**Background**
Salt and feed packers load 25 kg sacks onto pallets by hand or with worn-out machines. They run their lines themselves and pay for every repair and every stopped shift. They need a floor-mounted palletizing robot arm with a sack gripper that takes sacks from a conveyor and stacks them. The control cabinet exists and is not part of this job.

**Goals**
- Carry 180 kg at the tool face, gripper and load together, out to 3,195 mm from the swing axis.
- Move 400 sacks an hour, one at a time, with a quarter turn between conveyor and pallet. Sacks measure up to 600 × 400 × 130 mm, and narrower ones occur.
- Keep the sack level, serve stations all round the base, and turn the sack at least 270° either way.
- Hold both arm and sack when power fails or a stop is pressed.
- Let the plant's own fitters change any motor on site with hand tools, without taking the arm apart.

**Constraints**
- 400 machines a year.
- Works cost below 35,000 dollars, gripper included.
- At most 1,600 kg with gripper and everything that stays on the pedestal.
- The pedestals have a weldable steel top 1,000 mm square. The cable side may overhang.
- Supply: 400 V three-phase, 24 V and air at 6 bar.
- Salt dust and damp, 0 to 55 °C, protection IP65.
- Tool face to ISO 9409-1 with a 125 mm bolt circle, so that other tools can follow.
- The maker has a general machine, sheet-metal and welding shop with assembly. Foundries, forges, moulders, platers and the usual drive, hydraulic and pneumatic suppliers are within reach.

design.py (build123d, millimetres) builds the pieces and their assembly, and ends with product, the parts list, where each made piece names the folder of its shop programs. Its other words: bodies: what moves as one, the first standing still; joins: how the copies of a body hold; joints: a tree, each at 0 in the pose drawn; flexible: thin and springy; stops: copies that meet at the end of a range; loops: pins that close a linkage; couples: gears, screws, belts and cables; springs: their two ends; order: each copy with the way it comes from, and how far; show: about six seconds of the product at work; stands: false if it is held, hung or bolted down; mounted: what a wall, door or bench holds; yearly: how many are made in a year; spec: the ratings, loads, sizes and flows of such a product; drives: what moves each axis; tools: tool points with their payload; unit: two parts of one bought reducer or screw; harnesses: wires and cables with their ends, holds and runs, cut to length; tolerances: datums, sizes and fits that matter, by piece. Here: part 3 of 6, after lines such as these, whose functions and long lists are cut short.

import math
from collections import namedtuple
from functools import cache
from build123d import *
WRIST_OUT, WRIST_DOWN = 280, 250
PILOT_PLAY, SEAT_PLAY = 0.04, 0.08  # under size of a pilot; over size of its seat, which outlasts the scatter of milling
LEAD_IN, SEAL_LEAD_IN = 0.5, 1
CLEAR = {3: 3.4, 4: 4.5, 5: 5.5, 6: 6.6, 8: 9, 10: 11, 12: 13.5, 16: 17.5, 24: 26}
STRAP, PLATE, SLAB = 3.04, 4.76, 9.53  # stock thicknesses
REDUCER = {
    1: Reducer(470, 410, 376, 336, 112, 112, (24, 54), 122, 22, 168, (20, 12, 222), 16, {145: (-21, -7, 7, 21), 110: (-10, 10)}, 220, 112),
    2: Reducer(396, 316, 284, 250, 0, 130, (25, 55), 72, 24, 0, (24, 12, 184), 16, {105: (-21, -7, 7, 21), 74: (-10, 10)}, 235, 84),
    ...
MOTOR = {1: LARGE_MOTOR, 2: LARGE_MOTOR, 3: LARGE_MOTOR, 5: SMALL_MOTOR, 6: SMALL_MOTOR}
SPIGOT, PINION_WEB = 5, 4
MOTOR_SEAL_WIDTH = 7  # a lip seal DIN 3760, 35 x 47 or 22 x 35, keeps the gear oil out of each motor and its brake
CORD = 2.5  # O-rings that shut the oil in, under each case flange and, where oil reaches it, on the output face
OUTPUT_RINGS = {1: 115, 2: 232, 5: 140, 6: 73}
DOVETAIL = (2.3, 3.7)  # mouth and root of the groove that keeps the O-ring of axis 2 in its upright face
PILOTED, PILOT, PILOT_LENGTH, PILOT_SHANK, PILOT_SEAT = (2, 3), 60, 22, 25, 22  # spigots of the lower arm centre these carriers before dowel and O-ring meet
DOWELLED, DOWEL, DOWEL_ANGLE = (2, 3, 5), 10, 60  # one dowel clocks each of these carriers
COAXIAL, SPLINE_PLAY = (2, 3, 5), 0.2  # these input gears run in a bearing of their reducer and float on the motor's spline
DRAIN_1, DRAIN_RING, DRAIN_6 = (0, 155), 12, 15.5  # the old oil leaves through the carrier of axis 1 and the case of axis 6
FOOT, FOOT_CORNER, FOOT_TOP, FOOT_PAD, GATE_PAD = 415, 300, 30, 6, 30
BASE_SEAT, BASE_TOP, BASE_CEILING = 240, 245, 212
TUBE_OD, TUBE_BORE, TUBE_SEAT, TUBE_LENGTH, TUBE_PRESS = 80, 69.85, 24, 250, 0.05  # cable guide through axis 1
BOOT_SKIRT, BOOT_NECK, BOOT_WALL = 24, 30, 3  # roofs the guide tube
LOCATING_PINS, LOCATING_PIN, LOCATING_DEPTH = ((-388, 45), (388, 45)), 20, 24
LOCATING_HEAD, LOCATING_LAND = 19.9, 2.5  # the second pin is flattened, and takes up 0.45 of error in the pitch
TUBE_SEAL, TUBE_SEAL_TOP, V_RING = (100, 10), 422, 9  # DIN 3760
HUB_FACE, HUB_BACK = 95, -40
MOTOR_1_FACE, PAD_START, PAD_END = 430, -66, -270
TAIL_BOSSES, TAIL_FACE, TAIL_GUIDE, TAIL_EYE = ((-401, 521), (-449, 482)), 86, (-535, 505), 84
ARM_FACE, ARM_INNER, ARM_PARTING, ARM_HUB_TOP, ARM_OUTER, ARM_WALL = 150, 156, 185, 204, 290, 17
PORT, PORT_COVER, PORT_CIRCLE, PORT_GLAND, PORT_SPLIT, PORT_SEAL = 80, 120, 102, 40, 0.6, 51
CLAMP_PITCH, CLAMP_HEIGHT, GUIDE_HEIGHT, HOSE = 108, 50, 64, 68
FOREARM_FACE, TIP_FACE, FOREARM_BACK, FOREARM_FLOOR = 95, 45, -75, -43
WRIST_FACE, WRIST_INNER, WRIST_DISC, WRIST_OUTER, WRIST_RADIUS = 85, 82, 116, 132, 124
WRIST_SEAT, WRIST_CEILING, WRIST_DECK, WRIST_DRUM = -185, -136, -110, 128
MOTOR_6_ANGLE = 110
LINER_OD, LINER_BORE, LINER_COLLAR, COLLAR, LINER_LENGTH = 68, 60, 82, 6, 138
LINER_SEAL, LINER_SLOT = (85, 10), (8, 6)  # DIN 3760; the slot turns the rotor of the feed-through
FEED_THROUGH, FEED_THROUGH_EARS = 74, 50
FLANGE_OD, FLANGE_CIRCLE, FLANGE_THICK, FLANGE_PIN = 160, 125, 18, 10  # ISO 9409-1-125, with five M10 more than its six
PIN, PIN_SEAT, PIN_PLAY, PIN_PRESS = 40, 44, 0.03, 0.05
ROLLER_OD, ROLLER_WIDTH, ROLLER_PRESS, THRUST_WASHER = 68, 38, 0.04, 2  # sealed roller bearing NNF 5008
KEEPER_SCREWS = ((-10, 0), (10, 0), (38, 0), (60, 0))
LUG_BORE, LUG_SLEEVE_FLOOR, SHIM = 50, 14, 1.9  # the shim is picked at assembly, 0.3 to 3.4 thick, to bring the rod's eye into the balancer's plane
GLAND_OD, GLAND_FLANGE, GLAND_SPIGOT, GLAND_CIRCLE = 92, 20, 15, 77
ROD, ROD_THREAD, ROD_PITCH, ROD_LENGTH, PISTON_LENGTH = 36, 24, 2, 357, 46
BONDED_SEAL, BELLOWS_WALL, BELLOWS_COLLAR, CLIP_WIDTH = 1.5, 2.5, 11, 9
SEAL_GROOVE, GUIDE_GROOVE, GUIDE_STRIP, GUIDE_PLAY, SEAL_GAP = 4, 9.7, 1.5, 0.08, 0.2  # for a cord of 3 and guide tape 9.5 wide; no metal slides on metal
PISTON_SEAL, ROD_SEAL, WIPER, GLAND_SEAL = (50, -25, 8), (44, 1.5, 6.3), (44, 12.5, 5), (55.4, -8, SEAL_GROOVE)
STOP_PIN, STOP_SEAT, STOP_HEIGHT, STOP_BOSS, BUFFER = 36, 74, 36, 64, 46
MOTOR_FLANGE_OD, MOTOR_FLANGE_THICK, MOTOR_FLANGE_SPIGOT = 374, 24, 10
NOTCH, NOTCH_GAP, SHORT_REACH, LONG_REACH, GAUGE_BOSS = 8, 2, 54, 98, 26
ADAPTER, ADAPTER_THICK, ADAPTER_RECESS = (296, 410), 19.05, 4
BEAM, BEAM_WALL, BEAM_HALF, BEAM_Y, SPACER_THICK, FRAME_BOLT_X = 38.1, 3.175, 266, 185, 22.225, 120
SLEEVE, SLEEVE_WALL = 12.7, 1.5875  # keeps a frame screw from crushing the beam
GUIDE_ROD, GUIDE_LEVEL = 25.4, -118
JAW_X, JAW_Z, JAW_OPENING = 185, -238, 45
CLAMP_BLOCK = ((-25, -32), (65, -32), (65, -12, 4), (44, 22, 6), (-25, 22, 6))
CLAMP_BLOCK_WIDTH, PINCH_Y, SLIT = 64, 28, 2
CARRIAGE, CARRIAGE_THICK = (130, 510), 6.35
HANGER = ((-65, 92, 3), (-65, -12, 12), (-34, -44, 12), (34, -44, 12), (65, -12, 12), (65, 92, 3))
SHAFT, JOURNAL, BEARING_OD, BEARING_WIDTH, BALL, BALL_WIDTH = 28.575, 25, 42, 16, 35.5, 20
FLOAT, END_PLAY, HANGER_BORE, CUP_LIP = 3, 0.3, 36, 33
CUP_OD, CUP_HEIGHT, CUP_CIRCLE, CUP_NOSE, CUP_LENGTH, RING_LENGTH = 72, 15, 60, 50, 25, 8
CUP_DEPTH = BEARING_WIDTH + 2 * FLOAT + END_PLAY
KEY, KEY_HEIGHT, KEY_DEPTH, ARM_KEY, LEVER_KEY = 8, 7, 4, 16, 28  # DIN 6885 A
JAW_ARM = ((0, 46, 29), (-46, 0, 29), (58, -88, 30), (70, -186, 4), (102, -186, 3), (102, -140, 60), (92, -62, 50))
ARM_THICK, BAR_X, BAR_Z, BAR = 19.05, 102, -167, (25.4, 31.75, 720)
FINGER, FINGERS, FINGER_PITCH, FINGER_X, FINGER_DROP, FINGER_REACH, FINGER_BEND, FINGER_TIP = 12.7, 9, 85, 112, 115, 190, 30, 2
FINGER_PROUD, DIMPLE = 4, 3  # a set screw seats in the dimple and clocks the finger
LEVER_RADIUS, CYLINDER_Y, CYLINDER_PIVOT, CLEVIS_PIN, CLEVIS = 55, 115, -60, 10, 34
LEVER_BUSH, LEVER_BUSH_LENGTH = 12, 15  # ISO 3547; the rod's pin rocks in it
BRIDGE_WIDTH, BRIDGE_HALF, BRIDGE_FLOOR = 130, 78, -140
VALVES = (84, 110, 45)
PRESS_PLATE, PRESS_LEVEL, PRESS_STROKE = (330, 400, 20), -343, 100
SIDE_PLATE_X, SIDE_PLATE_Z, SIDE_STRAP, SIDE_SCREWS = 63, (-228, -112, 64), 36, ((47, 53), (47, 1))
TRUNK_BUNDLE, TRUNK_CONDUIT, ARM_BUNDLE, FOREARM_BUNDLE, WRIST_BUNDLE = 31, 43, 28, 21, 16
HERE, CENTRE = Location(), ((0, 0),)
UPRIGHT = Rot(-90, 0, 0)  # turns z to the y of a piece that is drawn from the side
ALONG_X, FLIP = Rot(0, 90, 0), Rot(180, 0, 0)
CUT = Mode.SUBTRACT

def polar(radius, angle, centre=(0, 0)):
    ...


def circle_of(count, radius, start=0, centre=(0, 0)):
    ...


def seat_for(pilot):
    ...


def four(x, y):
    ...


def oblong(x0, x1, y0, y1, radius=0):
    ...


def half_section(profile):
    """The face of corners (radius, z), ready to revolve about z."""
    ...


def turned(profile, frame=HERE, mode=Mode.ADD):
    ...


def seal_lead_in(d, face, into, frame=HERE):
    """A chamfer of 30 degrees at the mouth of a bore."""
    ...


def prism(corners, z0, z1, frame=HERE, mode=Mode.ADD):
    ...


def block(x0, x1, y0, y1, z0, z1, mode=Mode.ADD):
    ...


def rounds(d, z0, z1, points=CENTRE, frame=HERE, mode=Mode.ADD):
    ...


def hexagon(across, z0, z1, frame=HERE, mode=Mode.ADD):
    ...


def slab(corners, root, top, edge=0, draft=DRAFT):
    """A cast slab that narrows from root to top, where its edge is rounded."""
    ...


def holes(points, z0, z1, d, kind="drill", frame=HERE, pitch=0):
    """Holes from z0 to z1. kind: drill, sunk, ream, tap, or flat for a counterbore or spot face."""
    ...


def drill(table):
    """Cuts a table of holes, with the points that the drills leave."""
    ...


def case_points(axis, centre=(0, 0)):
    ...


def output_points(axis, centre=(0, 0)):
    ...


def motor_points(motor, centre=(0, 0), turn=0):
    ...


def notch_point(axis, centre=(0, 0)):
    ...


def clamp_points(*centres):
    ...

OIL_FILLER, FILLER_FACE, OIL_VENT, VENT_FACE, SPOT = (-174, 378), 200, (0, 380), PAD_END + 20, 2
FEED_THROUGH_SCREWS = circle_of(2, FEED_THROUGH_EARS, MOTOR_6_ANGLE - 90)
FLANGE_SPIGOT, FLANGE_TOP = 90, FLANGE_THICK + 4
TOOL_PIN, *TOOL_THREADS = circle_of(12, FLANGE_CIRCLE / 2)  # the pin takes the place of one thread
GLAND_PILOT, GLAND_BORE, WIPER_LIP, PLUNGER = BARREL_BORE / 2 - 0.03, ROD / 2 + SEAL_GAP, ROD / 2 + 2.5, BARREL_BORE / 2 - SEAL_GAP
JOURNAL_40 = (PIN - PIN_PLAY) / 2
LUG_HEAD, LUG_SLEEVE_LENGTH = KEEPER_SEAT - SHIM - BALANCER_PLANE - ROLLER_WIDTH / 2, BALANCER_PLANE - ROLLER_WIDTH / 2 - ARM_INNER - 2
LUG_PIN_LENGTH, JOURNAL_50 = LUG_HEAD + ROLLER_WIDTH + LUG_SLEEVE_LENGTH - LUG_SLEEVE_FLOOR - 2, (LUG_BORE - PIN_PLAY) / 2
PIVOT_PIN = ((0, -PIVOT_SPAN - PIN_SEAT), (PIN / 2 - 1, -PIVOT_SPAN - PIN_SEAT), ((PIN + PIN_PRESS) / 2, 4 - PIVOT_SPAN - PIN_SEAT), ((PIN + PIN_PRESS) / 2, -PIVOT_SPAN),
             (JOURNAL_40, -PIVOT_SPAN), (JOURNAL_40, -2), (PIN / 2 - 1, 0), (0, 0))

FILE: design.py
LUG_PIN = ((0, -LUG_PIN_LENGTH), (PIN / 2 - 1, -LUG_PIN_LENGTH), (JOURNAL_40, 3 - LUG_PIN_LENGTH), (JOURNAL_40, -LUG_HEAD), (JOURNAL_50 - LEAD_IN, -LUG_HEAD),
           (JOURNAL_50, 1 - LUG_HEAD), (JOURNAL_50, -2), (LUG_BORE / 2 - 1, 0), (0, 0))
LUG_SLEEVE = ((0, -LUG_SLEEVE_LENGTH), (LUG_BORE / 2 - 1, -LUG_SLEEVE_LENGTH), (JOURNAL_50, 1 - LUG_SLEEVE_LENGTH), (JOURNAL_50, -2), (LUG_BORE / 2 - LEAD_IN, 0), (0, 0))
LUG_PIN_HOLES = [hole for face, past in ((0, -1), (-LUG_PIN_LENGTH, 1)) for hole in holes(KEEPER_SCREWS[:2], face, past - LUG_PIN_LENGTH / 2, CLEAR[8])]
LUG_SLEEVE_HOLES = holes(KEEPER_SCREWS[:2], -LUG_SLEEVE_LENGTH, LUG_SLEEVE_FLOOR + 3 - LUG_SLEEVE_LENGTH, 8, "tap")
PIVOT_PIN_HOLES = holes(KEEPER_SCREWS[:2], 0, -18, 8, "tap") + holes(CENTRE, PIVOT_PIN[0][1], PIVOT_PIN[0][1] + 20, 10, "tap")


def make_pivot_pin():
    with BuildPart() as pin:
        turned(PIVOT_PIN)
        drill(PIVOT_PIN_HOLES)
    return pin.part


def make_lug_pin():
    with BuildPart() as pin:
        turned(LUG_PIN)
        drill(LUG_PIN_HOLES)
    return pin.part


def make_lug_sleeve():
    """Carries the pin's tip in the inner cheek of the fork. Two screws through the pin draw it up, and clamp the bearing's inner ring against the pin's head."""
    with BuildPart() as sleeve:
        turned(LUG_SLEEVE)
        rounds(PIN, LUG_SLEEVE_FLOOR - LUG_SLEEVE_LENGTH, 0, mode=CUT)
        seal_lead_in(PIN - 1, 0, -1)
        drill(LUG_SLEEVE_HOLES)
    return sleeve.part


def make_pin_shim():
    with BuildPart() as shim:
        rounds(LUG_BORE - 2, 0, SHIM)
        rounds(CLEAR[8], 0, SHIM, KEEPER_SCREWS[:2], mode=CUT)
    return shim.part


def make_pivot_cover():
    with BuildPart() as cover:
        rounds(96, 0, PLATE)
        rounds(CLEAR[8], 0, PLATE, KEEPER_SCREWS[:2], mode=CUT)
    return cover.part


def make_keeper_plate():
    with BuildPart() as keeper:
        with BuildSketch():
            with Locations((26, 0)):
                SlotOverall(106, 54)
            with Locations(*KEEPER_SCREWS):
                Circle(CLEAR[8] / 2, mode=CUT)
        extrude(amount=PLATE)
    return keeper.part


# ================================================================ gripper
ADAPTER_UNDER = ADAPTER_RECESS - ADAPTER_THICK
BEAM_TOP = ADAPTER_UNDER - SPACER_THICK
BEAM_UNDER = BEAM_TOP - BEAM
CARRIAGE_TOP = GUIDE_LEVEL + CLAMP_BLOCK[0][1]
HANGER_FACE = CARRIAGE[1] / 2 + SLAB
SHAFT_SHOULDER = HANGER_FACE + (CUP_DEPTH - BALL_WIDTH) / 2
ARM_Y = SHAFT_SHOULDER + BALL_WIDTH + RING_LENGTH
SHAFT_END = ARM_Y + ARM_THICK - 1
FRAME_BOLTS = [(side * FRAME_BOLT_X, 0) for side in (1, -1)]
ADAPTER_OUTLINE = oblong(-ADAPTER[0] / 2, ADAPTER[0] / 2, -ADAPTER[1] / 2, ADAPTER[1] / 2)
ADAPTER_HOLES = {
    "flange": holes(TOOL_THREADS, 0, ADAPTER_UNDER - 0.5, CLEAR[10]),
    "frame": holes(four(FRAME_BOLT_X, BEAM_Y), ADAPTER_RECESS, ADAPTER_UNDER - 0.5, 8.5),
    "pin": holes([TOOL_PIN], 0, -10, FLANGE_PIN + 0.2),
    "notch": holes([notch_point(6)], ADAPTER_RECESS, ADAPTER_RECESS - 12, 8, "tap"),
}


def make_adapter_plate():
    with BuildPart() as plate:
        prism(ADAPTER_OUTLINE, ADAPTER_UNDER, ADAPTER_RECESS)
        rounds(seat_for(FLANGE_OD), 0, ADAPTER_RECESS, mode=CUT)  # takes the ISO 9409-1 flange
        rounds(LINER_BORE, ADAPTER_UNDER, 0, mode=CUT)
        drill(sum(ADAPTER_HOLES.values(), []))
    return plate.part


SPACER_HOLES = holes(FRAME_BOLTS, SPACER_THICK / 2, -SPACER_THICK / 2 - 1, CLEAR[8])


def make_spacer_bar():
    with BuildPart() as bar:
        Box(ADAPTER[0], BEAM, SPACER_THICK)
        drill(SPACER_HOLES)
    return bar.part


BEAM_HOLES = holes(FRAME_BOLTS, BEAM / 2, -BEAM / 2 - 1, CLEAR[8]) + holes(FRAME_BOLTS, BEAM / 2, BEAM / 2 - BEAM_WALL - 1, 13)
BEAM_CORNER = 5


def make_cross_beam():
    with BuildPart() as beam:
        with BuildSketch(Plane.YZ):
            RectangleRounded(BEAM, BEAM, BEAM_CORNER)
            RectangleRounded(BEAM - 2 * BEAM_WALL, BEAM - 2 * BEAM_WALL, BEAM_CORNER - BEAM_WALL, mode=CUT)
        extrude(amount=BEAM_HALF, both=True)
        drill(BEAM_HOLES)
    return beam.part


def make_beam_sleeve():
    with BuildPart() as sleeve:
        turned(oblong(SLEEVE / 2 - SLEEVE_WALL, SLEEVE / 2, 0, BEAM - BEAM_WALL))
    return sleeve.part


def make_end_plate():
    with BuildPart() as plate:
        prism(oblong(-23, 23, -20, BEAM_TOP - GUIDE_LEVEL + 4, 3), 0, SLAB)
        rounds(CLEAR[10], 0, SLAB, mode=CUT)
    return plate.part


VALVE_SCREWS, PRESS_SCREWS = four(34, 48), four(51, 16)
BRIDGE_HOLES = holes(VALVE_SCREWS, BRIDGE_FLOOR, BRIDGE_FLOOR - PLATE - 2, 5, "tap")


def make_bridge():
    """A hat section between the cross beams: valves above, press cylinder below."""
    end, under = BEAM_Y + BEAM / 2 - 8, BEAM_UNDER - PLATE
    half = [(BRIDGE_HALF + PLATE, BRIDGE_FLOOR - PLATE, 2.5 * PLATE), (BRIDGE_HALF + PLATE, under, 1.5 * PLATE), (end, under, 0), (end, BEAM_UNDER, 0),
            (BRIDGE_HALF, BEAM_UNDER, 2.5 * PLATE), (BRIDGE_HALF, BRIDGE_FLOOR, 1.5 * PLATE)]
    with BuildPart() as bridge:
        prism(half + [(-y, z, r) for y, z, r in reversed(half)], -BRIDGE_WIDTH / 2, BRIDGE_WIDTH / 2, Plane.YZ.location)
        rounds(CLEAR[6], BRIDGE_FLOOR, BRIDGE_FLOOR - PLATE, PRESS_SCREWS, mode=CUT)
        drill(BRIDGE_HOLES)
    return bridge.part


GUIDE_ROD_HOLES = [hole for side in (1, -1) for hole in holes(CENTRE, side * BEAM_HALF, side * (BEAM_HALF - 19), 10, "tap")]


def make_width_rod():
    with BuildPart() as rod:
        Cylinder(GUIDE_ROD / 2, 2 * BEAM_HALF)
        drill(GUIDE_ROD_HOLES)
    return rod.part


ROD_SEAT = GUIDE_ROD + 0.04  # slides on the bright bar until it is pinched
BLOCK_SCREWS = [(x, y) for x in (-15, 52) for y in (-22, 22)]
CLAMP_BLOCK_HOLES = {
    "pinch": holes([(PINCH_Y, -16), (PINCH_Y, 16)], 22, -SLIT / 2, CLEAR[8], frame=UPRIGHT),
    "pinch thread": holes([(PINCH_Y, -16), (PINCH_Y, 16)], -SLIT / 2, -21, 8, "tap", UPRIGHT),
    "carriage": holes(BLOCK_SCREWS, -32, -16, 8, "tap", UPRIGHT),
}


def make_clamp_block():
    """A slit block that sets a jaw to the sack's width."""
    with BuildPart() as clamp:
        prism(CLAMP_BLOCK, -CLAMP_BLOCK_WIDTH / 2, CLAMP_BLOCK_WIDTH / 2)
        rounds(ROD_SEAT, -CLAMP_BLOCK_WIDTH, CLAMP_BLOCK_WIDTH, mode=CUT)
        drill(sum(CLAMP_BLOCK_HOLES.values(), []))
        block(0, 70, -SLIT / 2, SLIT / 2, -CLAMP_BLOCK_WIDTH, CLAMP_BLOCK_WIDTH, CUT)
    return clamp.part


CARRIAGE_SCREWS = [(y, side * (BEAM_Y + x)) for side in (1, -1) for x, y in BLOCK_SCREWS]


def make_carriage_plate():
    with BuildPart() as plate:
        with BuildSketch():
            Rectangle(*CARRIAGE)
            with Locations(*CARRIAGE_SCREWS):
                Circle(CLEAR[8] / 2, mode=CUT)
        extrude(amount=CARRIAGE_THICK)
    return plate.part


HANGER_HOLES = {
    "cup": holes(circle_of(4, CUP_CIRCLE / 2, 45), SLAB, -2, 5, "tap"),
    "side": holes(SIDE_SCREWS, SLAB, -3, 8, "tap"),
}


def make_hanger():
    with BuildPart() as hanger:
        prism(HANGER, 0, SLAB)
        rounds(HANGER_BORE, 0, SLAB, mode=CUT)
        drill(sum(HANGER_HOLES.values(), []))
    return hanger.part


LEVER_ANGLE = 90 - JAW_OPENING / 2
LEVER_PIN = polar(LEVER_RADIUS, LEVER_ANGLE)
REAR_PIN = (CYLINDER_PIVOT - JAW_X, LEVER_PIN[1])
JAW_STROKE = 2 * LEVER_PIN[0]
CYLINDER_BRACKET_HOLES = holes([REAR_PIN], SLAB, -1, CLEVIS_PIN, "ream")


def make_cylinder_bracket():
    (x, y), seat = REAR_PIN, CARRIAGE_TOP - JAW_Z
    with BuildPart() as bracket:
        prism(((55, seat), (55, seat + 14, 5), (-50, seat + 48, 30), (x - 15, seat + 48, 24), (x - 15, y - 15, 13), (x + 15, y - 15, 13), (x + 18, seat, 8)), 0, SLAB)
        drill(CYLINDER_BRACKET_HOLES)
    return bracket.part


BEARING_CUP = ((BEARING_OD / 2 + LEAD_IN, 0), (CUP_OD / 2, 0), (CUP_OD / 2, CUP_HEIGHT - 1), (CUP_OD / 2 - 1, CUP_HEIGHT), (CUP_NOSE / 2, CUP_HEIGHT), (CUP_NOSE / 2, CUP_LENGTH - 1),
               (CUP_NOSE / 2 - 1, CUP_LENGTH), (CUP_LIP / 2, CUP_LENGTH), (CUP_LIP / 2, CUP_DEPTH), (BEARING_OD / 2, CUP_DEPTH), (BEARING_OD / 2, LEAD_IN))
BEARING_CUP_HOLES = holes(circle_of(4, CUP_CIRCLE / 2, 45), CUP_HEIGHT, -1, CLEAR[5])


def make_bearing_cup():
    with BuildPart() as cup:
        turned(BEARING_CUP)
        drill(BEARING_CUP_HOLES)
    return cup.part


SPACER_RING = oblong(JOURNAL / 2 + 0.1, 14.7, 0, RING_LENGTH)
LOCATING_RING = oblong(HANGER_BORE / 2, BEARING_OD / 2 - 0.1, 0, FLOAT)


def make_locating_ring():
    with BuildPart() as ring:
        turned(LOCATING_RING)
    return ring.part


def make_spacer_ring():
    with BuildPart() as ring:
        turned(SPACER_RING)
    return ring.part


SHAFT_HALF = ((SHAFT / 2, SHAFT_SHOULDER), (JOURNAL / 2, SHAFT_SHOULDER), (JOURNAL / 2, SHAFT_END - LEAD_IN), (JOURNAL / 2 - LEAD_IN, SHAFT_END), (0, SHAFT_END))
KEY_SEATS = ((JOURNAL, ARM_Y + 8.5, ARM_KEY), (JOURNAL, -ARM_Y - 8.5, ARM_KEY), (SHAFT, -CYLINDER_Y, LEVER_KEY))
SHAFT_HOLES = [hole for side in (1, -1) for hole in holes(CENTRE, side * SHAFT_END, side * (SHAFT_END - 18), 8, "tap")]


def make_jaw_shaft():
    with BuildPart() as shaft:
        turned(SHAFT_HALF + tuple((r, -z) for r, z in reversed(SHAFT_HALF)))
        for d, z, length in KEY_SEATS:
            with BuildSketch(Plane.YZ.offset(d / 2 - KEY_DEPTH)):
                with Locations((0, z)):
                    SlotOverall(length, KEY, rotation=90)
            extrude(amount=KEY_HEIGHT, mode=CUT)
        drill(SHAFT_HOLES)
    return shaft.part


def keyway_top(d):
    return d / 2 + KEY_HEIGHT - KEY_DEPTH + 0.3


def keyed_bore(d):
    rounds(d, 0, ARM_THICK, mode=CUT)
    block(0, keyway_top(d), -KEY / 2, KEY / 2, 0, ARM_THICK, CUT)


BAR_SCREWS = (-8, 8)
JAW_ARM_HOLES = holes([(-ARM_THICK / 2, BAR_Z + dz) for dz in BAR_SCREWS], BAR_X, BAR_X - 18, 8, "tap", ALONG_X)


def make_jaw_arm():
    with BuildPart() as arm:
        prism(JAW_ARM, 0, ARM_THICK)
        keyed_bore(JOURNAL)
        drill(JAW_ARM_HOLES)
    return arm.part


LEVER = tuple((*polar(math.hypot(x, y), LEVER_ANGLE + math.degrees(math.atan2(y, x))), r)
              for x, y, r in ((-27, -34, 24), (LEVER_RADIUS + 12, -9, 10), (LEVER_RADIUS + 12, 9, 10), (-27, 34, 24)))
LEVER_HOLES = {
    "bush": holes([LEVER_PIN], ARM_THICK, -0.5, LEVER_BUSH, "ream"),
    "set screw": holes([(-ARM_THICK / 2, 0)], -27, -10, 8, "tap", Rot(0, 0, LEVER_ANGLE) * ALONG_X),
}


def make_jaw_lever():
    with BuildPart() as lever:
        prism(LEVER, 0, ARM_THICK)
        keyed_bore(SHAFT)
        drill(sum(LEVER_HOLES.values(), []))
    return lever.part


FINGER_PLACES = [(k - (FINGERS - 1) / 2) * FINGER_PITCH for k in range(FINGERS)]
FINGER_BAR_HOLES = {
    "finger": holes([(FINGER_X - BAR_X, z) for z in FINGER_PLACES], BAR[1] / 2, -BAR[1] / 2 - 1, FINGER, "ream", UPRIGHT),
    "set screw": holes([(z, 0) for z in FINGER_PLACES], BAR[0], BAR[0] - 12, 8, "tap", ALONG_X),
    "arm": holes([(side * (ARM_Y + ARM_THICK / 2), dz) for side in (1, -1) for dz in BAR_SCREWS], BAR[0], -1, CLEAR[8], frame=ALONG_X),
}


def make_finger_bar():
    with BuildPart() as bar:
        Box(*BAR, align=(Align.MIN, Align.CENTER, Align.CENTER))
        drill(sum(FINGER_BAR_HOLES.values(), []))
    return bar.part


FINGER_HOLES = holes([(0, -BAR[1] / 2 - FINGER_PROUD)], FINGER / 2, FINGER / 2 - DIMPLE, 8.2, frame=ALONG_X)


def make_finger():
    with BuildPart() as finger:
        with BuildLine():
            FilletPolyline((0, 0), (0, -FINGER_DROP), (-FINGER_REACH, -FINGER_DROP), radius=FINGER_BEND)
        with BuildSketch(Plane.XZ):
            Circle(FINGER / 2)
        sweep()
        chamfer(finger.faces().filter_by(GeomType.PLANE).edges(), FINGER_TIP)
        drill(FINGER_HOLES)
    return finger.part


def channel_section(half, high, thick):
    """Section of a bent channel that stands on y = 0."""
    side = [(half, 0, 2 * thick), (half, high, 0), (half - thick, high, 0), (half - thick, thick, thick)]
    return side + [(-x, y, r) for x, y, r in reversed(side)]


SIDE_TAB = 28


def make_side_plate():
    """Strips the sack off the fingers as the jaw opens; z = 0 is its outer face."""
    bottom, window, top = SIDE_PLATE_Z
    half = CARRIAGE[1] / 2
    with BuildPart() as plate:
        prism(channel_section(half, SIDE_TAB, STRAP), -top, -bottom, Rot(90, 0, 0))
        prism(oblong(SIDE_STRAP - half, half - SIDE_STRAP, window, top + 30, 20), 0, STRAP, mode=CUT)
        rounds(CLEAR[8], -half, half, [(x - SIDE_PLATE_X, y) for x, y in SIDE_SCREWS], ALONG_X, CUT)
    return plate.part


YOKE_SCREWS = four(20, 16)


def make_press_plate():
    wide, long, rim = PRESS_PLATE
    with BuildPart() as plate:
        prism(channel_section(wide / 2, rim, STRAP), -long / 2, long / 2, Rot(90, 0, 0))
        rounds(CLEAR[6], 0, STRAP, YOKE_SCREWS, mode=CUT)
    return plate.part


# ================================================================ bought: cycloidal reducers, teeth and pins left off
MOTOR_FACE_2 = HUB_BACK - MOTOR_FLANGE_THICK
OUTPUT_6 = FLANGE_THICK - WRIST_DOWN
MOTOR_GAP = {1: MOTOR_1_FACE - BASE_SEAT, 2: ARM_FACE - MOTOR_FACE_2, 3: ARM_FACE - FOREARM_BACK, 5: WRIST_FACE - FOREARM_BACK, 6: WRIST_DECK - OUTPUT_6}
THROUGH_BOLTED = (2, 5)
RING_LEVEL = {axis: (FLANGE_TOP - FLANGE_THICK) * (axis == 6) for axis in OUTPUT_RINGS}
CASE_DRAIN = {
    "seat": holes([(0, -DRAIN_6)], REDUCER[6].od / 2, REDUCER[6].od / 2 - SPOT, 17, "flat", UPRIGHT),
    "plug": holes([(0, -DRAIN_6)], REDUCER[6].od / 2 - SPOT, REDUCER[6].od / 2 - SPOT - 10, 10, "tap", UPRIGHT, 1),
    "way": holes([(0, -DRAIN_6)], REDUCER[6].od / 2, REDUCER[6].race / 2 - 1, 6, frame=UPRIGHT),
}
CARRIER_DRAIN = holes([DRAIN_1], 0, 50, 8) + holes([(0, -22)], REDUCER[1].hub / 2, DRAIN_1[1], 6, frame=UPRIGHT)


def face_groove(bore, cord, face, into=1, frame=HERE):
    """Squeezes an O-ring by a fifth."""
    turned(oblong(bore / 2, bore / 2 + 1.35 * cord, *sorted((face, face + into * 0.8 * cord))), frame, CUT)


def levels(axis):
    """Where the discs begin and end, the width of a main bearing, of a gear, and a crank's diameter."""
    gear = REDUCER[axis]
    return round(0.42 * gear.length), round(0.76 * gear.length), round(0.16 * gear.length), 2 * round(gear.length / 14), round(gear.length / 4)


def case_holes(axis):
    (_, size, _), (front, back) = REDUCER[axis].screws, REDUCER[axis].flange
    if axis == 5:
        return holes(case_points(axis), back, front, size, "tap")
    return holes(case_points(axis), front, back, CLEAR[size]) + (holes(case_points(axis), front, front + 10, 14, "flat") if axis == 6 else [])


def output_holes(axis):
    gear = REDUCER[axis]
    if axis in THROUGH_BOLTED:
        return holes(output_points(axis), gear.length, 0, CLEAR[gear.thread])
    return holes(output_points(axis), 0, 2 * gear.thread, gear.thread, "tap")


def posts(axis, z0, z1, room=0, mode=Mode.ADD):
    gear = REDUCER[axis]
    inner, outer = max(gear.bore / 2 + 12, 0.22 * gear.hub) - room, 0.475 * gear.hub + room
    for post in (0, 120, 240):
        revolve(Rot(0, 0, post - 27 - room) * half_section(oblong(inner, outer, z0, z1)), Axis.Z, 54 + 2 * room, mode=mode)


def make_reducer_case(axis):
    gear, (low, high, _, _, _) = REDUCER[axis], levels(axis)
    (front, back), race = gear.flange, gear.race / 2
    nose = ((race, 8), (gear.body / 2, 8), (gear.body / 2, front)) if front > 8 else ((race, front),)
    pilot = (gear.body - PILOT_PLAY) / 2
    with BuildPart() as case:
        turned(nose + ((gear.od / 2 - 1, front), (gear.od / 2, front + 1), (gear.od / 2, back - 1), (gear.od / 2 - 1, back), (pilot, back), (pilot, gear.length - 1),
                       (pilot - 1, gear.length), (race, gear.length), (race, high), (race - 3, high), (race - 3, low), (race, low)))
        drill(case_holes(axis) + (sum(CASE_DRAIN.values(), []) if axis == 6 else []))
        face_groove(2 * pilot, CORD, back, -1)
    return case.part


def make_reducer_carrier(axis):
    gear, (low, high, wide, _, crank) = REDUCER[axis], levels(axis)
    hub, bore = gear.hub / 2, gear.bore / 2
    with BuildPart() as carrier:
        turned(((bore, 0), (hub - 1, 0), (hub - PILOT_PLAY / 2, 1), (hub - PILOT_PLAY / 2, low - wide - 2), (hub + 3, low - wide - 2), (hub + 3, low - wide),
                (hub, low - wide), (hub, low), (bore, low)))
        posts(axis, low, high)
        turned(((bore, high), (hub, high), (hub, high + wide), (hub + 3, high + wide), (hub + 3, gear.length), (bore, gear.length)))
        rounds(crank, low - wide, gear.length, circle_of(3, gear.crank, 60), mode=CUT)
        drill(output_holes(axis))
        if axis == 2:
            ring, (mouth, root), deep = (OUTPUT_RINGS[2] + CORD) / 2, DOVETAIL, 0.8 * CORD
            turned(((ring - mouth / 2, 0), (ring + mouth / 2, 0), (ring + root / 2, deep), (ring - root / 2, deep)), mode=CUT)
        elif axis in OUTPUT_RINGS:
            face_groove(OUTPUT_RINGS[axis], CORD, RING_LEVEL[axis])
        if axis == 1:
            drill(CARRIER_DRAIN)
            face_groove(DRAIN_RING, CORD, 0, frame=Pos(*DRAIN_1))
        if axis in COAXIAL:
            rounds(2 * gear.pinion, gear.length - gear.pinion / 2, gear.length, mode=CUT)
            rounds(1.6 * gear.pinion, high, gear.length, mode=CUT)
        if axis in PILOTED:
            rounds(PILOT, 0, PILOT_LENGTH + 1, mode=CUT)
            seal_lead_in(PILOT, 0, 1)
        if axis in DOWELLED:
            with Locations(Rot(0, 0, -DOWEL_ANGLE) * Pos(max(gear.groups), 0)):  # a radial slot with a chamfer
                add(slab(oblong(-6, 6, -DOWEL / 2, DOWEL / 2, 4.5), 0, 12, draft=0), mode=CUT)
                add(slab(oblong(-7, 7, -DOWEL / 2 - 1, DOWEL / 2 + 1, 5.5), 0, 1.5, draft=45), mode=CUT)
        if axis == 6:
            rounds(FLANGE_SPIGOT, 0, FLANGE_TOP - FLANGE_THICK + 0.1, mode=CUT)
    return carrier.part


def make_main_bearing(axis):
    gear, wide = REDUCER[axis], levels(axis)[2]
    inner, outer = gear.hub / 2 + 0.02, gear.race / 2
    with BuildPart() as bearing:
        turned(oblong(inner, outer, 0, wide))
        for z in (0, wide - 2):
            turned(oblong(inner + 3.5, outer - 3.5, z, z + 2), mode=CUT)
    return bearing.part


def make_cycloid_disc(axis):
    gear, (low, high, _, _, crank) = REDUCER[axis], levels(axis)
    thick = (high - low - 1) / 2
    with BuildPart() as disc:
        rounds(gear.race - 8, 0, thick)
        rounds(max(gear.bore + 4, 2 * gear.pinion), 0, thick, mode=CUT)
        rounds(crank, 0, thick, circle_of(3, gear.crank, 60), mode=CUT)
        posts(axis, 0, thick, 3, CUT)
    return disc.part


def sun_radius(axis):
    gear = REDUCER[axis]
    return 0.62 * gear.bore if gear.bore else gear.pinion


def make_crank(axis):
    gear, (low, _, wide, face, crank) = REDUCER[axis], levels(axis)
    with BuildPart() as shaft:
        rounds(crank, low - wide, gear.length + 2)
        rounds(2 * (gear.crank - sun_radius(axis) - 0.3), gear.length + 2, gear.length + 2 + face)
    return shaft.part


def make_centre_gear(axis):
    gear, face = REDUCER[axis], levels(axis)[3]
    with BuildPart() as wheel:
        rounds(2 * sun_radius(axis), gear.length, gear.length + 4 + face)
        rounds(2 * (gear.offset - gear.pinion - 0.3), gear.length + 4 + face, gear.length + 4 + 2 * face)
        rounds(gear.bore, gear.length, gear.length + 4 + 2 * face, mode=CUT)
    return wheel.part


def spline(d, z0, z1, mode=Mode.ADD):
    """A straight-sided spline with six teeth."""
    prism([polar(r * d / 2, 60 * k + a) for k in range(6) for r, a in ((0.82, -15), (1, -12), (1, 12), (0.82, 15))], z0, z1, mode=mode)


def make_input_gear(axis):
    gear, motor, face, top = REDUCER[axis], MOTOR[axis], levels(axis)[3], MOTOR_GAP[axis] - 8
    low, tip = gear.length + (4 + face if gear.bore else 2), MOTOR_GAP[axis] - motor.shaft_length
    with BuildPart() as pinion:
        turned(((0, low), (gear.pinion - 1, low), (gear.pinion, low + 1), (gear.pinion, low + face), (gear.pinion - 1.5, low + face + 2), (gear.pinion - 1.5, top), (0, top)))
        if axis in COAXIAL:
            spline(motor.shaft + SPLINE_PLAY, tip - 1, top, CUT)
            rounds(gear.pinion + 4, gear.length, low)
            rounds(gear.pinion, gear.length - gear.pinion / 2, gear.length)
        else:
            spline(motor.shaft, tip, top, CUT)
            rounds(CLEAR[8], low, tip, mode=CUT)
            rounds(15, low, tip - PINION_WEB, mode=CUT)
    return pinion.part


def make_input_bearing(axis):
    gear = REDUCER[axis]
    return make_ring(gear.pinion + 0.02, 2 * gear.pinion, gear.length - gear.pinion / 2, gear.length)


def make_lip_seal(bore, od, wide):
    lip, rim = bore / 2 - 0.6, od / 2 + 0.25  # as moulded; shaft and seat squeeze it
    with BuildPart() as seal:
        turned(((bore / 2 + 1, 0), (rim, 0), (rim, wide), (od / 2 - 2, wide), (od / 2 - 2, 2), (bore / 2 + 3, 2), (bore / 2 + 2.5, wide - 1), (lip, wide - 1), (lip, wide - 2.5)))
    return seal.part


def make_v_ring(bore):
    """Its lip lies on z = 0."""
    r = bore / 2 - 0.4  # stretched over its tube
    with BuildPart() as ring:
        turned(((r, V_RING), (r, 3.5), (r + 6, -0.3), (r + 6.6, 0.7), (r + 2.5, 4), (r + 6, 4.5), (r + 5, V_RING)))
    return ring.part


def make_output_seal(axis):
    return make_lip_seal(REDUCER[axis].hub, REDUCER[axis].race, round(0.09 * REDUCER[axis].length))


# ================================================================ bought: servomotors; z = 0 is the flange's face
def motor_levels(motor):
    """Width of a bearing, start of the stator, and the start of rear bearing, brake and resolver."""
    wide, stator = round(motor.shaft / 2), round(0.15 * motor.length)
    rear = stator + motor.stack + 20
    return wide, stator, rear, rear + wide + 4, motor.length - 30


def motor_journal(motor):
    return motor.shaft + 3


def motor_sockets(motor):
    """Mouths of the power and the feedback socket."""
    return [(motor.square / 2 + 20, y, motor.length - 48) for y in (-17, 17)]


def make_motor_housing(motor):
    half, (wide, _, rear, brake, resolver) = motor.square / 2, motor_levels(motor)
    seat, shaft, room = motor.shaft + 4, motor.shaft / 2 + 3, half - 9
    with BuildPart() as housing:
        with BuildSketch() as square:
            Rectangle(motor.square, motor.square)
            chamfer(square.vertices(), 0.1 * motor.square)
        extrude(amount=motor.length - 24)
        for corner in range(4):
            prism(oblong(motor.circle / 2 - motor.screw - 2, motor.square, -half, half), motor.flange, motor.length, Rot(0, 0, 45 + 90 * corner), CUT)
        turned(((0, motor.length - 24), (0.6 * half, motor.length - 24), (0.56 * half, motor.length, 4), (0, motor.length)))
        turned(((0, motor.length), (18, motor.length), (18, motor.length + 14, 2), (0, motor.length + 14)))
        turned(((0, -SPIGOT), (motor.pilot / 2 - 1, -SPIGOT), ((motor.pilot - PILOT_PLAY) / 2, 1 - SPIGOT), ((motor.pilot - PILOT_PLAY) / 2, 0), (0, 0)))
        face_groove(motor.pilot - PILOT_PLAY, motor.cord, 0)
        rounds(CLEAR[motor.screw], 0, motor.flange, motor_points(motor), mode=CUT)
        for (x, y, z), d in zip(motor_sockets(motor), (23, 17)):
            rounds(d, half - 16, x, [(-z, y)], ALONG_X)
        turned(((0, -SPIGOT), (shaft, -SPIGOT), (shaft, 4), (seat, 4), (seat, 4 + wide), (room, 4 + wide), (room, rear), (seat, rear), (seat, rear + wide), (shaft, rear + wide),
                (shaft, brake), (0.7 * half, brake), (0.7 * half, resolver - 2), (0.42 * half, resolver - 2), (0.42 * half, motor.length - 5), (0, motor.length - 5)), mode=CUT)
        rounds(motor.seal, -SPIGOT, MOTOR_SEAL_WIDTH - SPIGOT, mode=CUT)
        seal_lead_in(motor.seal - 1, -SPIGOT, 1)
    return housing.part


def make_stator(motor):
    start, bore, back = motor_levels(motor)[1], motor.rotor / 2 + 0.8, motor.square / 2 - 9
    with BuildPart() as stator:
        turned(oblong(bore, back, start, start + motor.stack))
        turned(oblong(bore + 2, back - 4, start - 16, start + motor.stack + 16, 4))
    return stator.part


def shaft_hole(motor):
    return holes(CENTRE, -motor.shaft_length, 16 - motor.shaft_length, 8, "tap")


def make_rotor(motor):
    (wide, start, rear, _, resolver), journal = motor_levels(motor), motor_journal(motor) / 2
    with BuildPart() as rotor:
        turned(((0, -8), (journal, -8), (journal, 4 + wide), (journal + 3, 4 + wide), (journal + 3, start), (motor.rotor / 2, start), (motor.rotor / 2, start + motor.stack),
                (journal + 3, start + motor.stack), (journal + 3, rear), (journal, rear), (journal, resolver + 18), (0, resolver + 18)))
        spline(motor.shaft, -motor.shaft_length, -8)
        drill(shaft_hole(motor))
    return rotor.part


def make_ring(bore, od, z0, z1):
    with BuildPart() as ring:
        turned(oblong(bore / 2, od / 2, z0, z1))
    return ring.part


def make_motor_bearing(motor):
    return make_ring(motor.shaft + 3.04, 2 * motor.shaft + 8, 0, motor_levels(motor)[0])


def make_motor_seal(motor):
    return make_lip_seal(motor_journal(motor), motor.seal, MOTOR_SEAL_WIDTH)


def make_brake(motor):
    _, _, _, start, resolver = motor_levels(motor)
    with BuildPart() as brake:
        turned(oblong(motor.shaft / 2 + 1.7, 0.35 * motor.square, start, resolver - 2))
        turned(oblong(0.3 * motor.square, 0.35 * motor.square, start + 5, start + 11), mode=CUT)
    return brake.part


def make_resolver(motor):
    start = motor_levels(motor)[4]
    return make_ring(motor.shaft + 4, 0.42 * motor.square, start, start + 16)


# ================================================================ bought: standard parts
CAP_HEAD = {3: (5.5, 2.5), 4: (7, 3), 5: (8.5, 4), 6: (10, 5), 8: (13, 6), 10: (16, 8), 12: (18, 10), 16: (24, 14)}  # ISO 4762: head, key
NUT = {6: (10, 5.2), 8: (13, 6.8)}  # ISO 4032: across flats, height


@cache
def make_cap_screw(d, length):
    head, key = CAP_HEAD[d]
    with BuildPart() as screw:
        turned(((0, -length), (d / 2, -length), (d / 2, 0), (head / 2, 0), (head / 2, 0.9 * d), (head / 2 - 0.1 * d, d), (0, d)))
        hexagon(key, 0.45 * d, d, mode=CUT)
    return screw.part


def make_button_screw(d, length):
    with BuildPart() as screw:
        turned(((0, -length), (d / 2, -length), (d / 2, 0), (0.875 * d, 0), (0.875 * d, 0.1 * d), (0.7 * d, 0.33 * d), (0.35 * d, 0.55 * d), (0, 0.55 * d)))
        hexagon(0.6 * d, 0.2 * d, 0.55 * d, mode=CUT)
    return screw.part


def make_sunk_screw(d, length):
    with BuildPart() as screw:
        turned(((0, -length), (d / 2, -length), (d / 2, -0.62 * d), (1.12 * d, 0), (0, 0)))
        hexagon(0.6 * d, -0.4 * d, 0, mode=CUT)
    return screw.part


def make_set_screw(d, length):
    with BuildPart() as screw:
        rounds(d, -length, 0)
        hexagon(d / 2, -d / 2, 0, mode=CUT)
    return screw.part


def make_anchor_bolt():
    with BuildPart() as bolt:
        hexagon(36, 0, 15)
        rounds(24, -60, 0)
    return bolt.part


def make_nut(d, across=0, high=0):
    with BuildPart() as nut:
        hexagon(across or NUT[d][0], 0, high or NUT[d][1])
        rounds(d, 0, 20, mode=CUT)
    return nut.part


def make_dowel(d, length):
    with BuildPart() as pin:
        rounds(d, 0, length)
        chamfer(pin.edges().filter_by(GeomType.CIRCLE), d / 10)
    return pin.part

def make_locating_pin(flattened=False):
    """Its shank is pressed in up to z = 0. The lands of the flattened one lie across the line of the two pins."""
    shank, head, land = (LOCATING_PIN + 0.04) / 2, LOCATING_HEAD / 2, LOCATING_LAND / 2
    with BuildPart() as pin:
        turned(((0, -LOCATING_DEPTH), (shank - 1, -LOCATING_DEPTH), (shank, 2 - LOCATING_DEPTH), (shank, 0), (head, 0), (head, FOOT_TOP - 10), (head - 3, FOOT_TOP - 2), (0, FOOT_TOP - 2)))
        for side in (-1, 1) * flattened:
            prism([(side * x, y) for x, y in ((land, -head), (shank, -head), (shank, head), (land, head), (7, 0))], FOOT_PAD, FOOT_TOP, mode=CUT)
    return pin.part


def make_o_ring(bore, cord):
    with BuildPart() as ring:
        Torus((bore + cord) / 2, cord / 2)
    return ring.part


def make_plug(d, length, head, high):
    with BuildPart() as plug:
        turned(((0, -length), (d / 2, -length), (d / 2, 0), (head / 2, 0), (head / 2, high - 1), (head / 2 - 1, high), (0, high)))
        hexagon(d / 2, high - 3, high, mode=CUT)
    return plug.part


def make_buffer():
    bore = STOP_PIN / 2 - 0.3  # stretched over its pin
    with BuildPart() as buffer:
        turned(((0, STOP_HEIGHT), (bore, STOP_HEIGHT), (bore, 0), (BUFFER / 2, 0), (BUFFER / 2, STOP_HEIGHT + 4, 4), (0, STOP_HEIGHT + 4)))
    return buffer.part


def make_grease_nipple():
    with BuildPart() as nipple:
        hexagon(7, 0, 3)
        rounds(6, -6, 0)
        turned(((0, 1), (2.5, 3), (0, 3)), mode=CUT)
    return nipple.part


def make_zeroing_cartridge(reach):
    """Its pin is drawn at rest; the probe presses it 6 mm further out."""
    with BuildPart() as cartridge:
        turned(((0, -reach), (1.5, 1.5 - reach), (1.5, 5 - reach), (3, 5 - reach), (3, -10), (4, -10), (4, 0), (5.5, 0), (5.5, 9), (0, 9)))
        hexagon(14, 0, 4)
    return cartridge.part


def make_zeroing_notch():
    with BuildPart() as notch:
        hexagon(14, 0, NOTCH)
        rounds(8, -10, 0)
        turned(((0, NOTCH - 3), (4.5, NOTCH), (0, NOTCH)), mode=CUT)
    return notch.part


def make_roller_bearing():
    half = ROLLER_WIDTH / 2
    with BuildPart() as bearing:
        turned(oblong(PIN / 2 + 0.01, 25.5, -half, half))
        turned(oblong(25.5, 30, 1.5 - half, half - 1.5))
        turned(oblong(30, ROLLER_OD / 2, 0.5 - half, half - 0.5))
    return bearing.part


def make_shaft_bearing():
    """The lined outer ring; its two lip seals are left off."""
    with BuildPart() as ring:
        rounds(BEARING_OD - 0.02, -BEARING_WIDTH / 2, BEARING_WIDTH / 2)
        Sphere(BALL / 2 + 0.03, mode=CUT)
    return ring.part


def make_shaft_bearing_ball():
    with BuildPart() as ball:
        Sphere(BALL / 2)
        turned(oblong(JOURNAL / 2, BALL, -BALL_WIDTH / 2, BALL_WIDTH / 2), mode=Mode.INTERSECT)
    return ball.part


def make_key(length):
    with BuildPart() as key:
        with BuildSketch(Plane.YZ):
            SlotOverall(length, KEY, rotation=90)
        extrude(amount=KEY_HEIGHT)
    return key.part


def make_clevis_pin():
    shank = CLEVIS_PIN / 2 - 0.025
    with BuildPart() as pin:
        turned(((0, 3), (8, 3), (8, 0), (shank, 0), (shank, -CLEVIS), (4, -CLEVIS), (4, -CLEVIS - 1.05), (shank, -CLEVIS - 1.05), (shank, -CLEVIS - 4), (0, -CLEVIS - 4)))
    return pin.part


def make_lever_bush():
    """Its bore is drawn as it is once pressed in."""
    return make_ring(CLEVIS_PIN + 0.02, LEVER_BUSH + 0.04, -LEVER_BUSH_LENGTH / 2, LEVER_BUSH_LENGTH / 2)


def make_e_clip():
    with BuildPart() as clip:
        turned(oblong(4, 8, 0, 1))
        block(0, 9, -3.4, 3.4, 0, 1, CUT)
    return clip.part


# ================================================================ bought: hydraulics and pneumatics
def make_u_ring(bore, od, width):
    """Open toward +z, where the oil is; its lips are drawn as moulded."""
    inner, outer, high = bore / 2, od / 2, width - 0.7
    with BuildPart() as ring:
        turned(((inner + 0.1, 0), (outer - 0.1, 0), (outer + 0.4, high - 1), (outer - 1, high), ((inner + outer) / 2, high / 2), (inner + 1, high), (inner - 0.4, high - 1)))
    return ring.part


def make_wiper():
    root, _, width = WIPER
    with BuildPart() as wiper:
        turned(((ROD / 2 + 0.6, 0), (root / 2, 0), (root / 2, width), (WIPER_LIP - 0.2, width), (ROD / 2 + 0.6, width + 3), (ROD / 2 - 0.65, width + 3), (ROD / 2 + 0.6, width - 1)))
    return wiper.part


def make_guide_strip(bore, od):
    return make_ring(bore, od, 0, GUIDE_GROOVE - 0.2)


def make_breather():
    with BuildPart() as breather:
        hexagon(12, 0, 9)
        rounds(10, -5.5, 0)
        rounds(6, -5.5, 9, mode=CUT)  # its poppet and spring are left off
    return breather.part


def make_bursting_disc():
    with BuildPart() as plug:
        rounds(12, -12, 0)
        hexagon(19, 0, 14)
        rounds(6, -12, 6, mode=CUT)
        rounds(6, 6.3, 14, mode=CUT)
    return plug.part


def make_accumulator():
    with BuildPart() as accumulator:
        turned(((0, -14), (9, -14), (9, 0), (15, 0), (15, 14), (59, 26, 50), (59, 87), (60.5, 91, 6), (59, 95), (59, 156, 50), (17, 167), (17, 171), (14, 171), (14, 182, 3), (0, 182)))
        hexagon(36, 1, 12)
        turned(((0, -14), (5, -14), (5, 18), (54, 30, 45), (54, 152, 45), (0, 163)), mode=CUT)
        rounds(110, 89, 92)  # the diaphragm between oil and nitrogen
    return accumulator.part


def make_gauge():
    with BuildPart() as gauge:
        turned(((0, -12), (6, -12), (6, 0), (9, 0), (9, 36), (34, 36, 4), (35, 62), (31, 62), (31, 59), (0, 59)))
        hexagon(19, 0, 12)
        for tick in range(22):  # one for each 15 bar
            prism(oblong(23 if tick % 3 == 0 else 26, 30, -0.4, 0.4), 58.6, 59, Rot(0, 0, 45 - 270 * tick / 21), CUT)
        prism(((-2, 8), (2, 8), (0.5, -22), (-0.5, -22)), 59, 60)
        rounds(9, -30, -42, [(0, -48)], UPRIGHT)  # the plug of its glycerine filling
    return gauge.part


def make_filling_valve():
    with BuildPart() as valve:
        turned(((0, -12), (6, -12), (6, 0), (8, 0), (8, 16), (14, 16), (14, 32, 3), (0, 32)))
        hexagon(19, 0, 10)
    return valve.part


def make_bellows(length):
    """A clip holds each collar; that on the rod has a bead, which lies behind the rod's chamfer."""
    folds, first, last = 7, GLAND_FLANGE + 10, length - BELLOWS_COLLAR
    middle = [(GLAND_OD / 2, 2), (GLAND_OD / 2, first)]
    middle += [(ROD / 2 + 3 if k % 2 else 45 - k / 2, first + (last - first) * k / (2 * folds + 1)) for k in range(1, 2 * folds + 1)]
    middle += [(ROD / 2 - 0.5, last), (ROD / 2 - 0.5, length)]
    with BuildPart() as bellows:
        turned(middle[:-1] + [(ROD / 2 - 0.5, length - 3), (ROD / 2 - 1.5, length)] + [(r + BELLOWS_WALL, z) for r, z in reversed(middle)])
        for turn in (-14, 0, 14):  # it breathes downward; the filter gauze of these holes is left off
            rounds(8, GLAND_OD / 2 - 1, GLAND_OD, [(0, GLAND_FLANGE + 5)], Rot(0, 0, turn) * Rot(90, 0, 0), CUT)
    return bellows.part


def make_hose_clip(d):
    with BuildPart() as clip:
        turned(oblong(d / 2, d / 2 + 0.7, 0, CLIP_WIDTH))
        block(d / 2 + 0.3, d / 2 + 9, -12, 12, 0, CLIP_WIDTH)
    return clip.part


CYLINDER_SPAN = LEVER_PIN[0] - REAR_PIN[0]
FITTING_X, FITTING_Z, FITTING_REACH = (33, 139), 40, 13  # the front elbow is turned up, which keeps its hose off the carriage plate's edge
CYLINDER_PORTS = ((FITTING_X[0] - FITTING_REACH, 0, FITTING_Z), (FITTING_X[1], FITTING_REACH, FITTING_Z))
CYLINDER_SWITCH, SWITCH_LENGTH = (127, -18, 28), 26  # its middle lies over the piston's magnet when the jaw is shut


def make_jaw_cylinder():
    """Bore 50; the origin is the pin of its rear fork, x runs to the rod."""
    with BuildPart() as cylinder:
        prism(oblong(-13, 24, -13, 13, 8), -CLEVIS / 2, CLEVIS / 2)
        turned(((0, 22), (29, 22), (29, 44), (27, 44), (27, 128), (29, 128), (29, 150), (15, 150), (15, 162), (0, 162)), ALONG_X)
        rear, front = FITTING_X
        rounds(12, 24, FITTING_Z + 6, [(rear, 0), (front, 0)])
        rounds(11, rear - FITTING_REACH, rear, [(-FITTING_Z, 0)], ALONG_X)
        rounds(11, 0, FITTING_REACH, [(front, -FITTING_Z)], Rot(-90, 0, 0))
        x, y, z = CYLINDER_SWITCH
        block(x - SWITCH_LENGTH, x, y - 4, y + 6, z - 10, z + 4)
        block(-14, 20, -15, 15, -SLAB / 2 - 0.2, SLAB / 2 + 0.2, CUT)
        rounds(CLEVIS_PIN, -CLEVIS, CLEVIS, mode=CUT)
        rounds(50, 104 - JAW_STROKE, 124, frame=ALONG_X, mode=CUT)
        rounds(16, 124, 162, frame=ALONG_X, mode=CUT)
    return cylinder.part


def make_jaw_cylinder_rod():
    with BuildPart() as rod:
        turned(((0, 104), (24.96, 104), (24.96, 124), (7.96, 124), (7.96, CYLINDER_SPAN - 34), (0, CYLINDER_SPAN - 34)), ALONG_X)
        prism(oblong(CYLINDER_SPAN - 42, CYLINDER_SPAN + 12, -11, 11, 6), -CLEVIS / 2, CLEVIS / 2)
        block(CYLINDER_SPAN - 28, CYLINDER_SPAN + 14, -15, 15, -ARM_THICK / 2 - 0.2, ARM_THICK / 2 + 0.2, CUT)
        rounds(CLEVIS_PIN, -CLEVIS, CLEVIS, [(CYLINDER_SPAN, 0)], mode=CUT)
    return rod.part


PRESS_TOP, PRESS_NOSE, PRESS_GUIDES = BRIDGE_FLOOR - PLATE, -295, ((-40, 0), (40, 0))
PRESS_PORTS = ((68, 0, -200), (-68, 0, -270))
PRESS_HOLES = holes(PRESS_SCREWS, PRESS_TOP, PRESS_TOP - 14, 6, "tap")
YOKE_HOLES = holes(YOKE_SCREWS, PRESS_LEVEL, PRESS_LEVEL + 14, 6, "tap")


def make_press_cylinder():
    """Bore 40, with two guide rods."""
    with BuildPart() as cylinder:
        prism(oblong(-60, 60, -27, 27, 4), PRESS_NOSE, PRESS_TOP)
        for x, y, z in PRESS_PORTS:
            rounds(12, x, 0.8 * x, [(-z, y)], ALONG_X)
        rounds(40, PRESS_TOP - 14, PRESS_TOP - 30 - PRESS_STROKE, mode=CUT)
        rounds(16, PRESS_TOP - 14, PRESS_NOSE, CENTRE, mode=CUT)
        rounds(16, PRESS_TOP - 4, PRESS_NOSE, PRESS_GUIDES, mode=CUT)
        drill(PRESS_HOLES)
    return cylinder.part


def make_press_yoke():
    with BuildPart() as yoke:
        prism(oblong(-58, 58, -24, 24, 4), PRESS_LEVEL, PRESS_LEVEL + 14)
        rounds(15.92, PRESS_LEVEL + 14, PRESS_TOP - 6, PRESS_GUIDES)
        rounds(15.92, PRESS_LEVEL + 14, PRESS_TOP - 30)
        rounds(39.92, PRESS_TOP - 30, PRESS_TOP - 14)
        drill(YOKE_HOLES)
    return yoke.part


VALVE_PORTS = [(side * (VALVES[0] / 2 + 8), y, 26) for side in (1, -1) for y in (-36, -18, 0, 18, 36)]
VALVE_INLETS = ((0, -11, VALVES[2] + 8), (0, 11, VALVES[2] + 8))


def make_valve_block():
    wide, long, high = VALVES
    with BuildPart() as valves:
        prism(oblong(-wide / 2, wide / 2, -long / 2, long / 2, 3), 0, 7)
        prism(oblong(-wide / 2, wide / 2, -43, 43, 2), 7, high)
        for x, y, z in VALVE_PORTS:
            rounds(11, x, 0.8 * x, [(-z, y)], ALONG_X)
        rounds(14, high, VALVE_INLETS[0][2], [p[:2] for p in VALVE_INLETS])
        rounds(CLEAR[5], 0, 7, VALVE_SCREWS, mode=CUT)
    return valves.part


FEED_THROUGH_IN, FEED_THROUGH_OUT = [(0, y, FEED_THROUGH + 8) for y in (-13, 13)], [(x, y, -4) for x, y, _ in VALVE_INLETS]
LINER_TOP = FLANGE_TOP - COLLAR + LINER_LENGTH - WRIST_DOWN - WRIST_DECK


def make_feed_through():
    """Passes air and signals through axis 6, and roofs the liner's seal; z = 0 is the wrist's deck."""
    with BuildPart() as stator:
        turned(((0, 0), (40, 0), (40, 24, 3), (30, 24), (30, FEED_THROUGH, 3), (0, FEED_THROUGH)))
        prism(oblong(-FEED_THROUGH_EARS - 8, FEED_THROUGH_EARS + 8, -8, 8, 7), 0, 8, Rot(0, 0, MOTOR_6_ANGLE - 90))
        rounds(14, FEED_THROUGH, FEED_THROUGH_IN[0][2], [p[:2] for p in FEED_THROUGH_IN])
        turned(((0, 0), (36, 0), (36, LINER_TOP + 3), (20, LINER_TOP + 3), (20, 28), (24, 28), (24, FEED_THROUGH - 8), (0, FEED_THROUGH - 8)), mode=CUT)
        rounds(CLEAR[6], 0, 8, FEED_THROUGH_SCREWS, mode=CUT)
    return stator.part


def make_feed_through_rotor():
    wide, deep = LINER_SLOT
    with BuildPart() as rotor:
        turned(((0, 2), (19.96, 2), (19.96, 28.04), (23.96, 28.04), (23.96, FEED_THROUGH - 8.04), (0, FEED_THROUGH - 8.04)))
        block(-LINER_OD / 2, LINER_OD / 2, 0.1 - wide / 2, wide / 2 - 0.1, LINER_TOP - deep + 1, LINER_TOP + 1)
        rounds(12, FEED_THROUGH_OUT[0][2], 2, [p[:2] for p in FEED_THROUGH_OUT])
    return rotor.part


# ================================================================ bought: clamps, glands and connectors
def make_hose_clamp(bore=HOSE, wide=28, high=CLAMP_HEIGHT, rim=45):
    """A two-piece holder for corrugated hose, which runs along x."""
    with BuildPart() as clamp:
        prism(oblong(-wide / 2, wide / 2, -CLAMP_PITCH / 2 - 12, CLAMP_PITCH / 2 + 12, 5), 0, 8)
        prism(((-rim, 4), (rim, 4), (rim, high + rim, 40), (-rim, high + rim, 40)), -wide / 2, wide / 2, Plane.YZ.location)
        if bore == HOSE:
            rounds(9, -wide / 2, wide / 2, [(-high - 4, side * (rim - 2.5)) for side in (1, -1)], ALONG_X)  # hinge and latch of the lid
            block(4 - wide / 2, wide / 2 - 4, -rim, rim, high + rim - 4, high + rim, CUT)
        rounds(bore, -wide, wide, [(-high, 0)], ALONG_X, CUT)
        rounds(CLEAR[8], 0, 8, clamp_points((0, 0)), mode=CUT)
    return clamp.part


def make_harness_clamp(bore, high, stud_length=11):
    """A lined ring on an M8 stud; the bundle runs along x."""
    with BuildPart() as clamp:
        hexagon(17, 0, high - bore / 2 - 1)
        rounds(8, -stud_length, 0)
        rounds(bore + 10, -11, 11, [(-high, 0)], ALONG_X)
        rounds(bore, -12, 12, [(-high, 0)], ALONG_X, CUT)
    return clamp.part


def make_gland(d, bore):
    with BuildPart() as gland:
        turned(((0, -0.2 * d - 4), (d / 2, -0.2 * d - 4), (d / 2, 0), (0.54 * d, 0), (0.54 * d, 0.5 * d + 12, 0.15 * d), (0, 0.5 * d + 12)))
        hexagon(round(1.15 * d) + 1, 0, 5)
        rounds(bore, -d - 4, d + 12, mode=CUT)
    return gland.part


def make_split_gland(bore):
    """Is slit along one side; the halves of a port cover lie in its groove and press the slit shut, as drawn."""
    neck = PORT_GLAND / 2 + 0.2
    with BuildPart() as gland:
        turned(((bore / 2, -6), (neck + 6, -6, 2), (neck + 6, 0), (neck, 0), (neck, PLATE), (neck + 6, PLATE), (neck + 6, PLATE + 6, 2), (bore / 2 + 4, PLATE + 20), (bore / 2, PLATE + 20)))
    return gland.part


def make_tube_boot():
    """The closed sleeve of the harness twists in its greased lip; z = 0 is the end of the guide tube."""
    skirt, neck = TUBE_OD / 2, TRUNK_BUNDLE / 2 - 0.5
    with BuildPart() as boot:
        turned(((skirt - 0.8, -BOOT_SKIRT), (skirt + BOOT_WALL, -BOOT_SKIRT), (skirt + BOOT_WALL, 2, 4), (neck + BOOT_WALL, BOOT_NECK - 6, 4), (neck + 1, BOOT_NECK),
                (neck, BOOT_NECK), (neck, BOOT_NECK - 8), (skirt - 0.8, 0)))
    return boot.part


def make_tail_grommet():
    neck = TAIL_EYE / 2 + 0.2
    with BuildPart() as grommet:
        turned(((neck - 3, -3, 2), (neck + 4, -3, 2), (neck + 4, 0), (neck, 0), (neck, PLATE), (neck + 4, PLATE), (neck + 4, PLATE + 3, 2), (neck - 3, PLATE + 3, 2)))
    return grommet.part
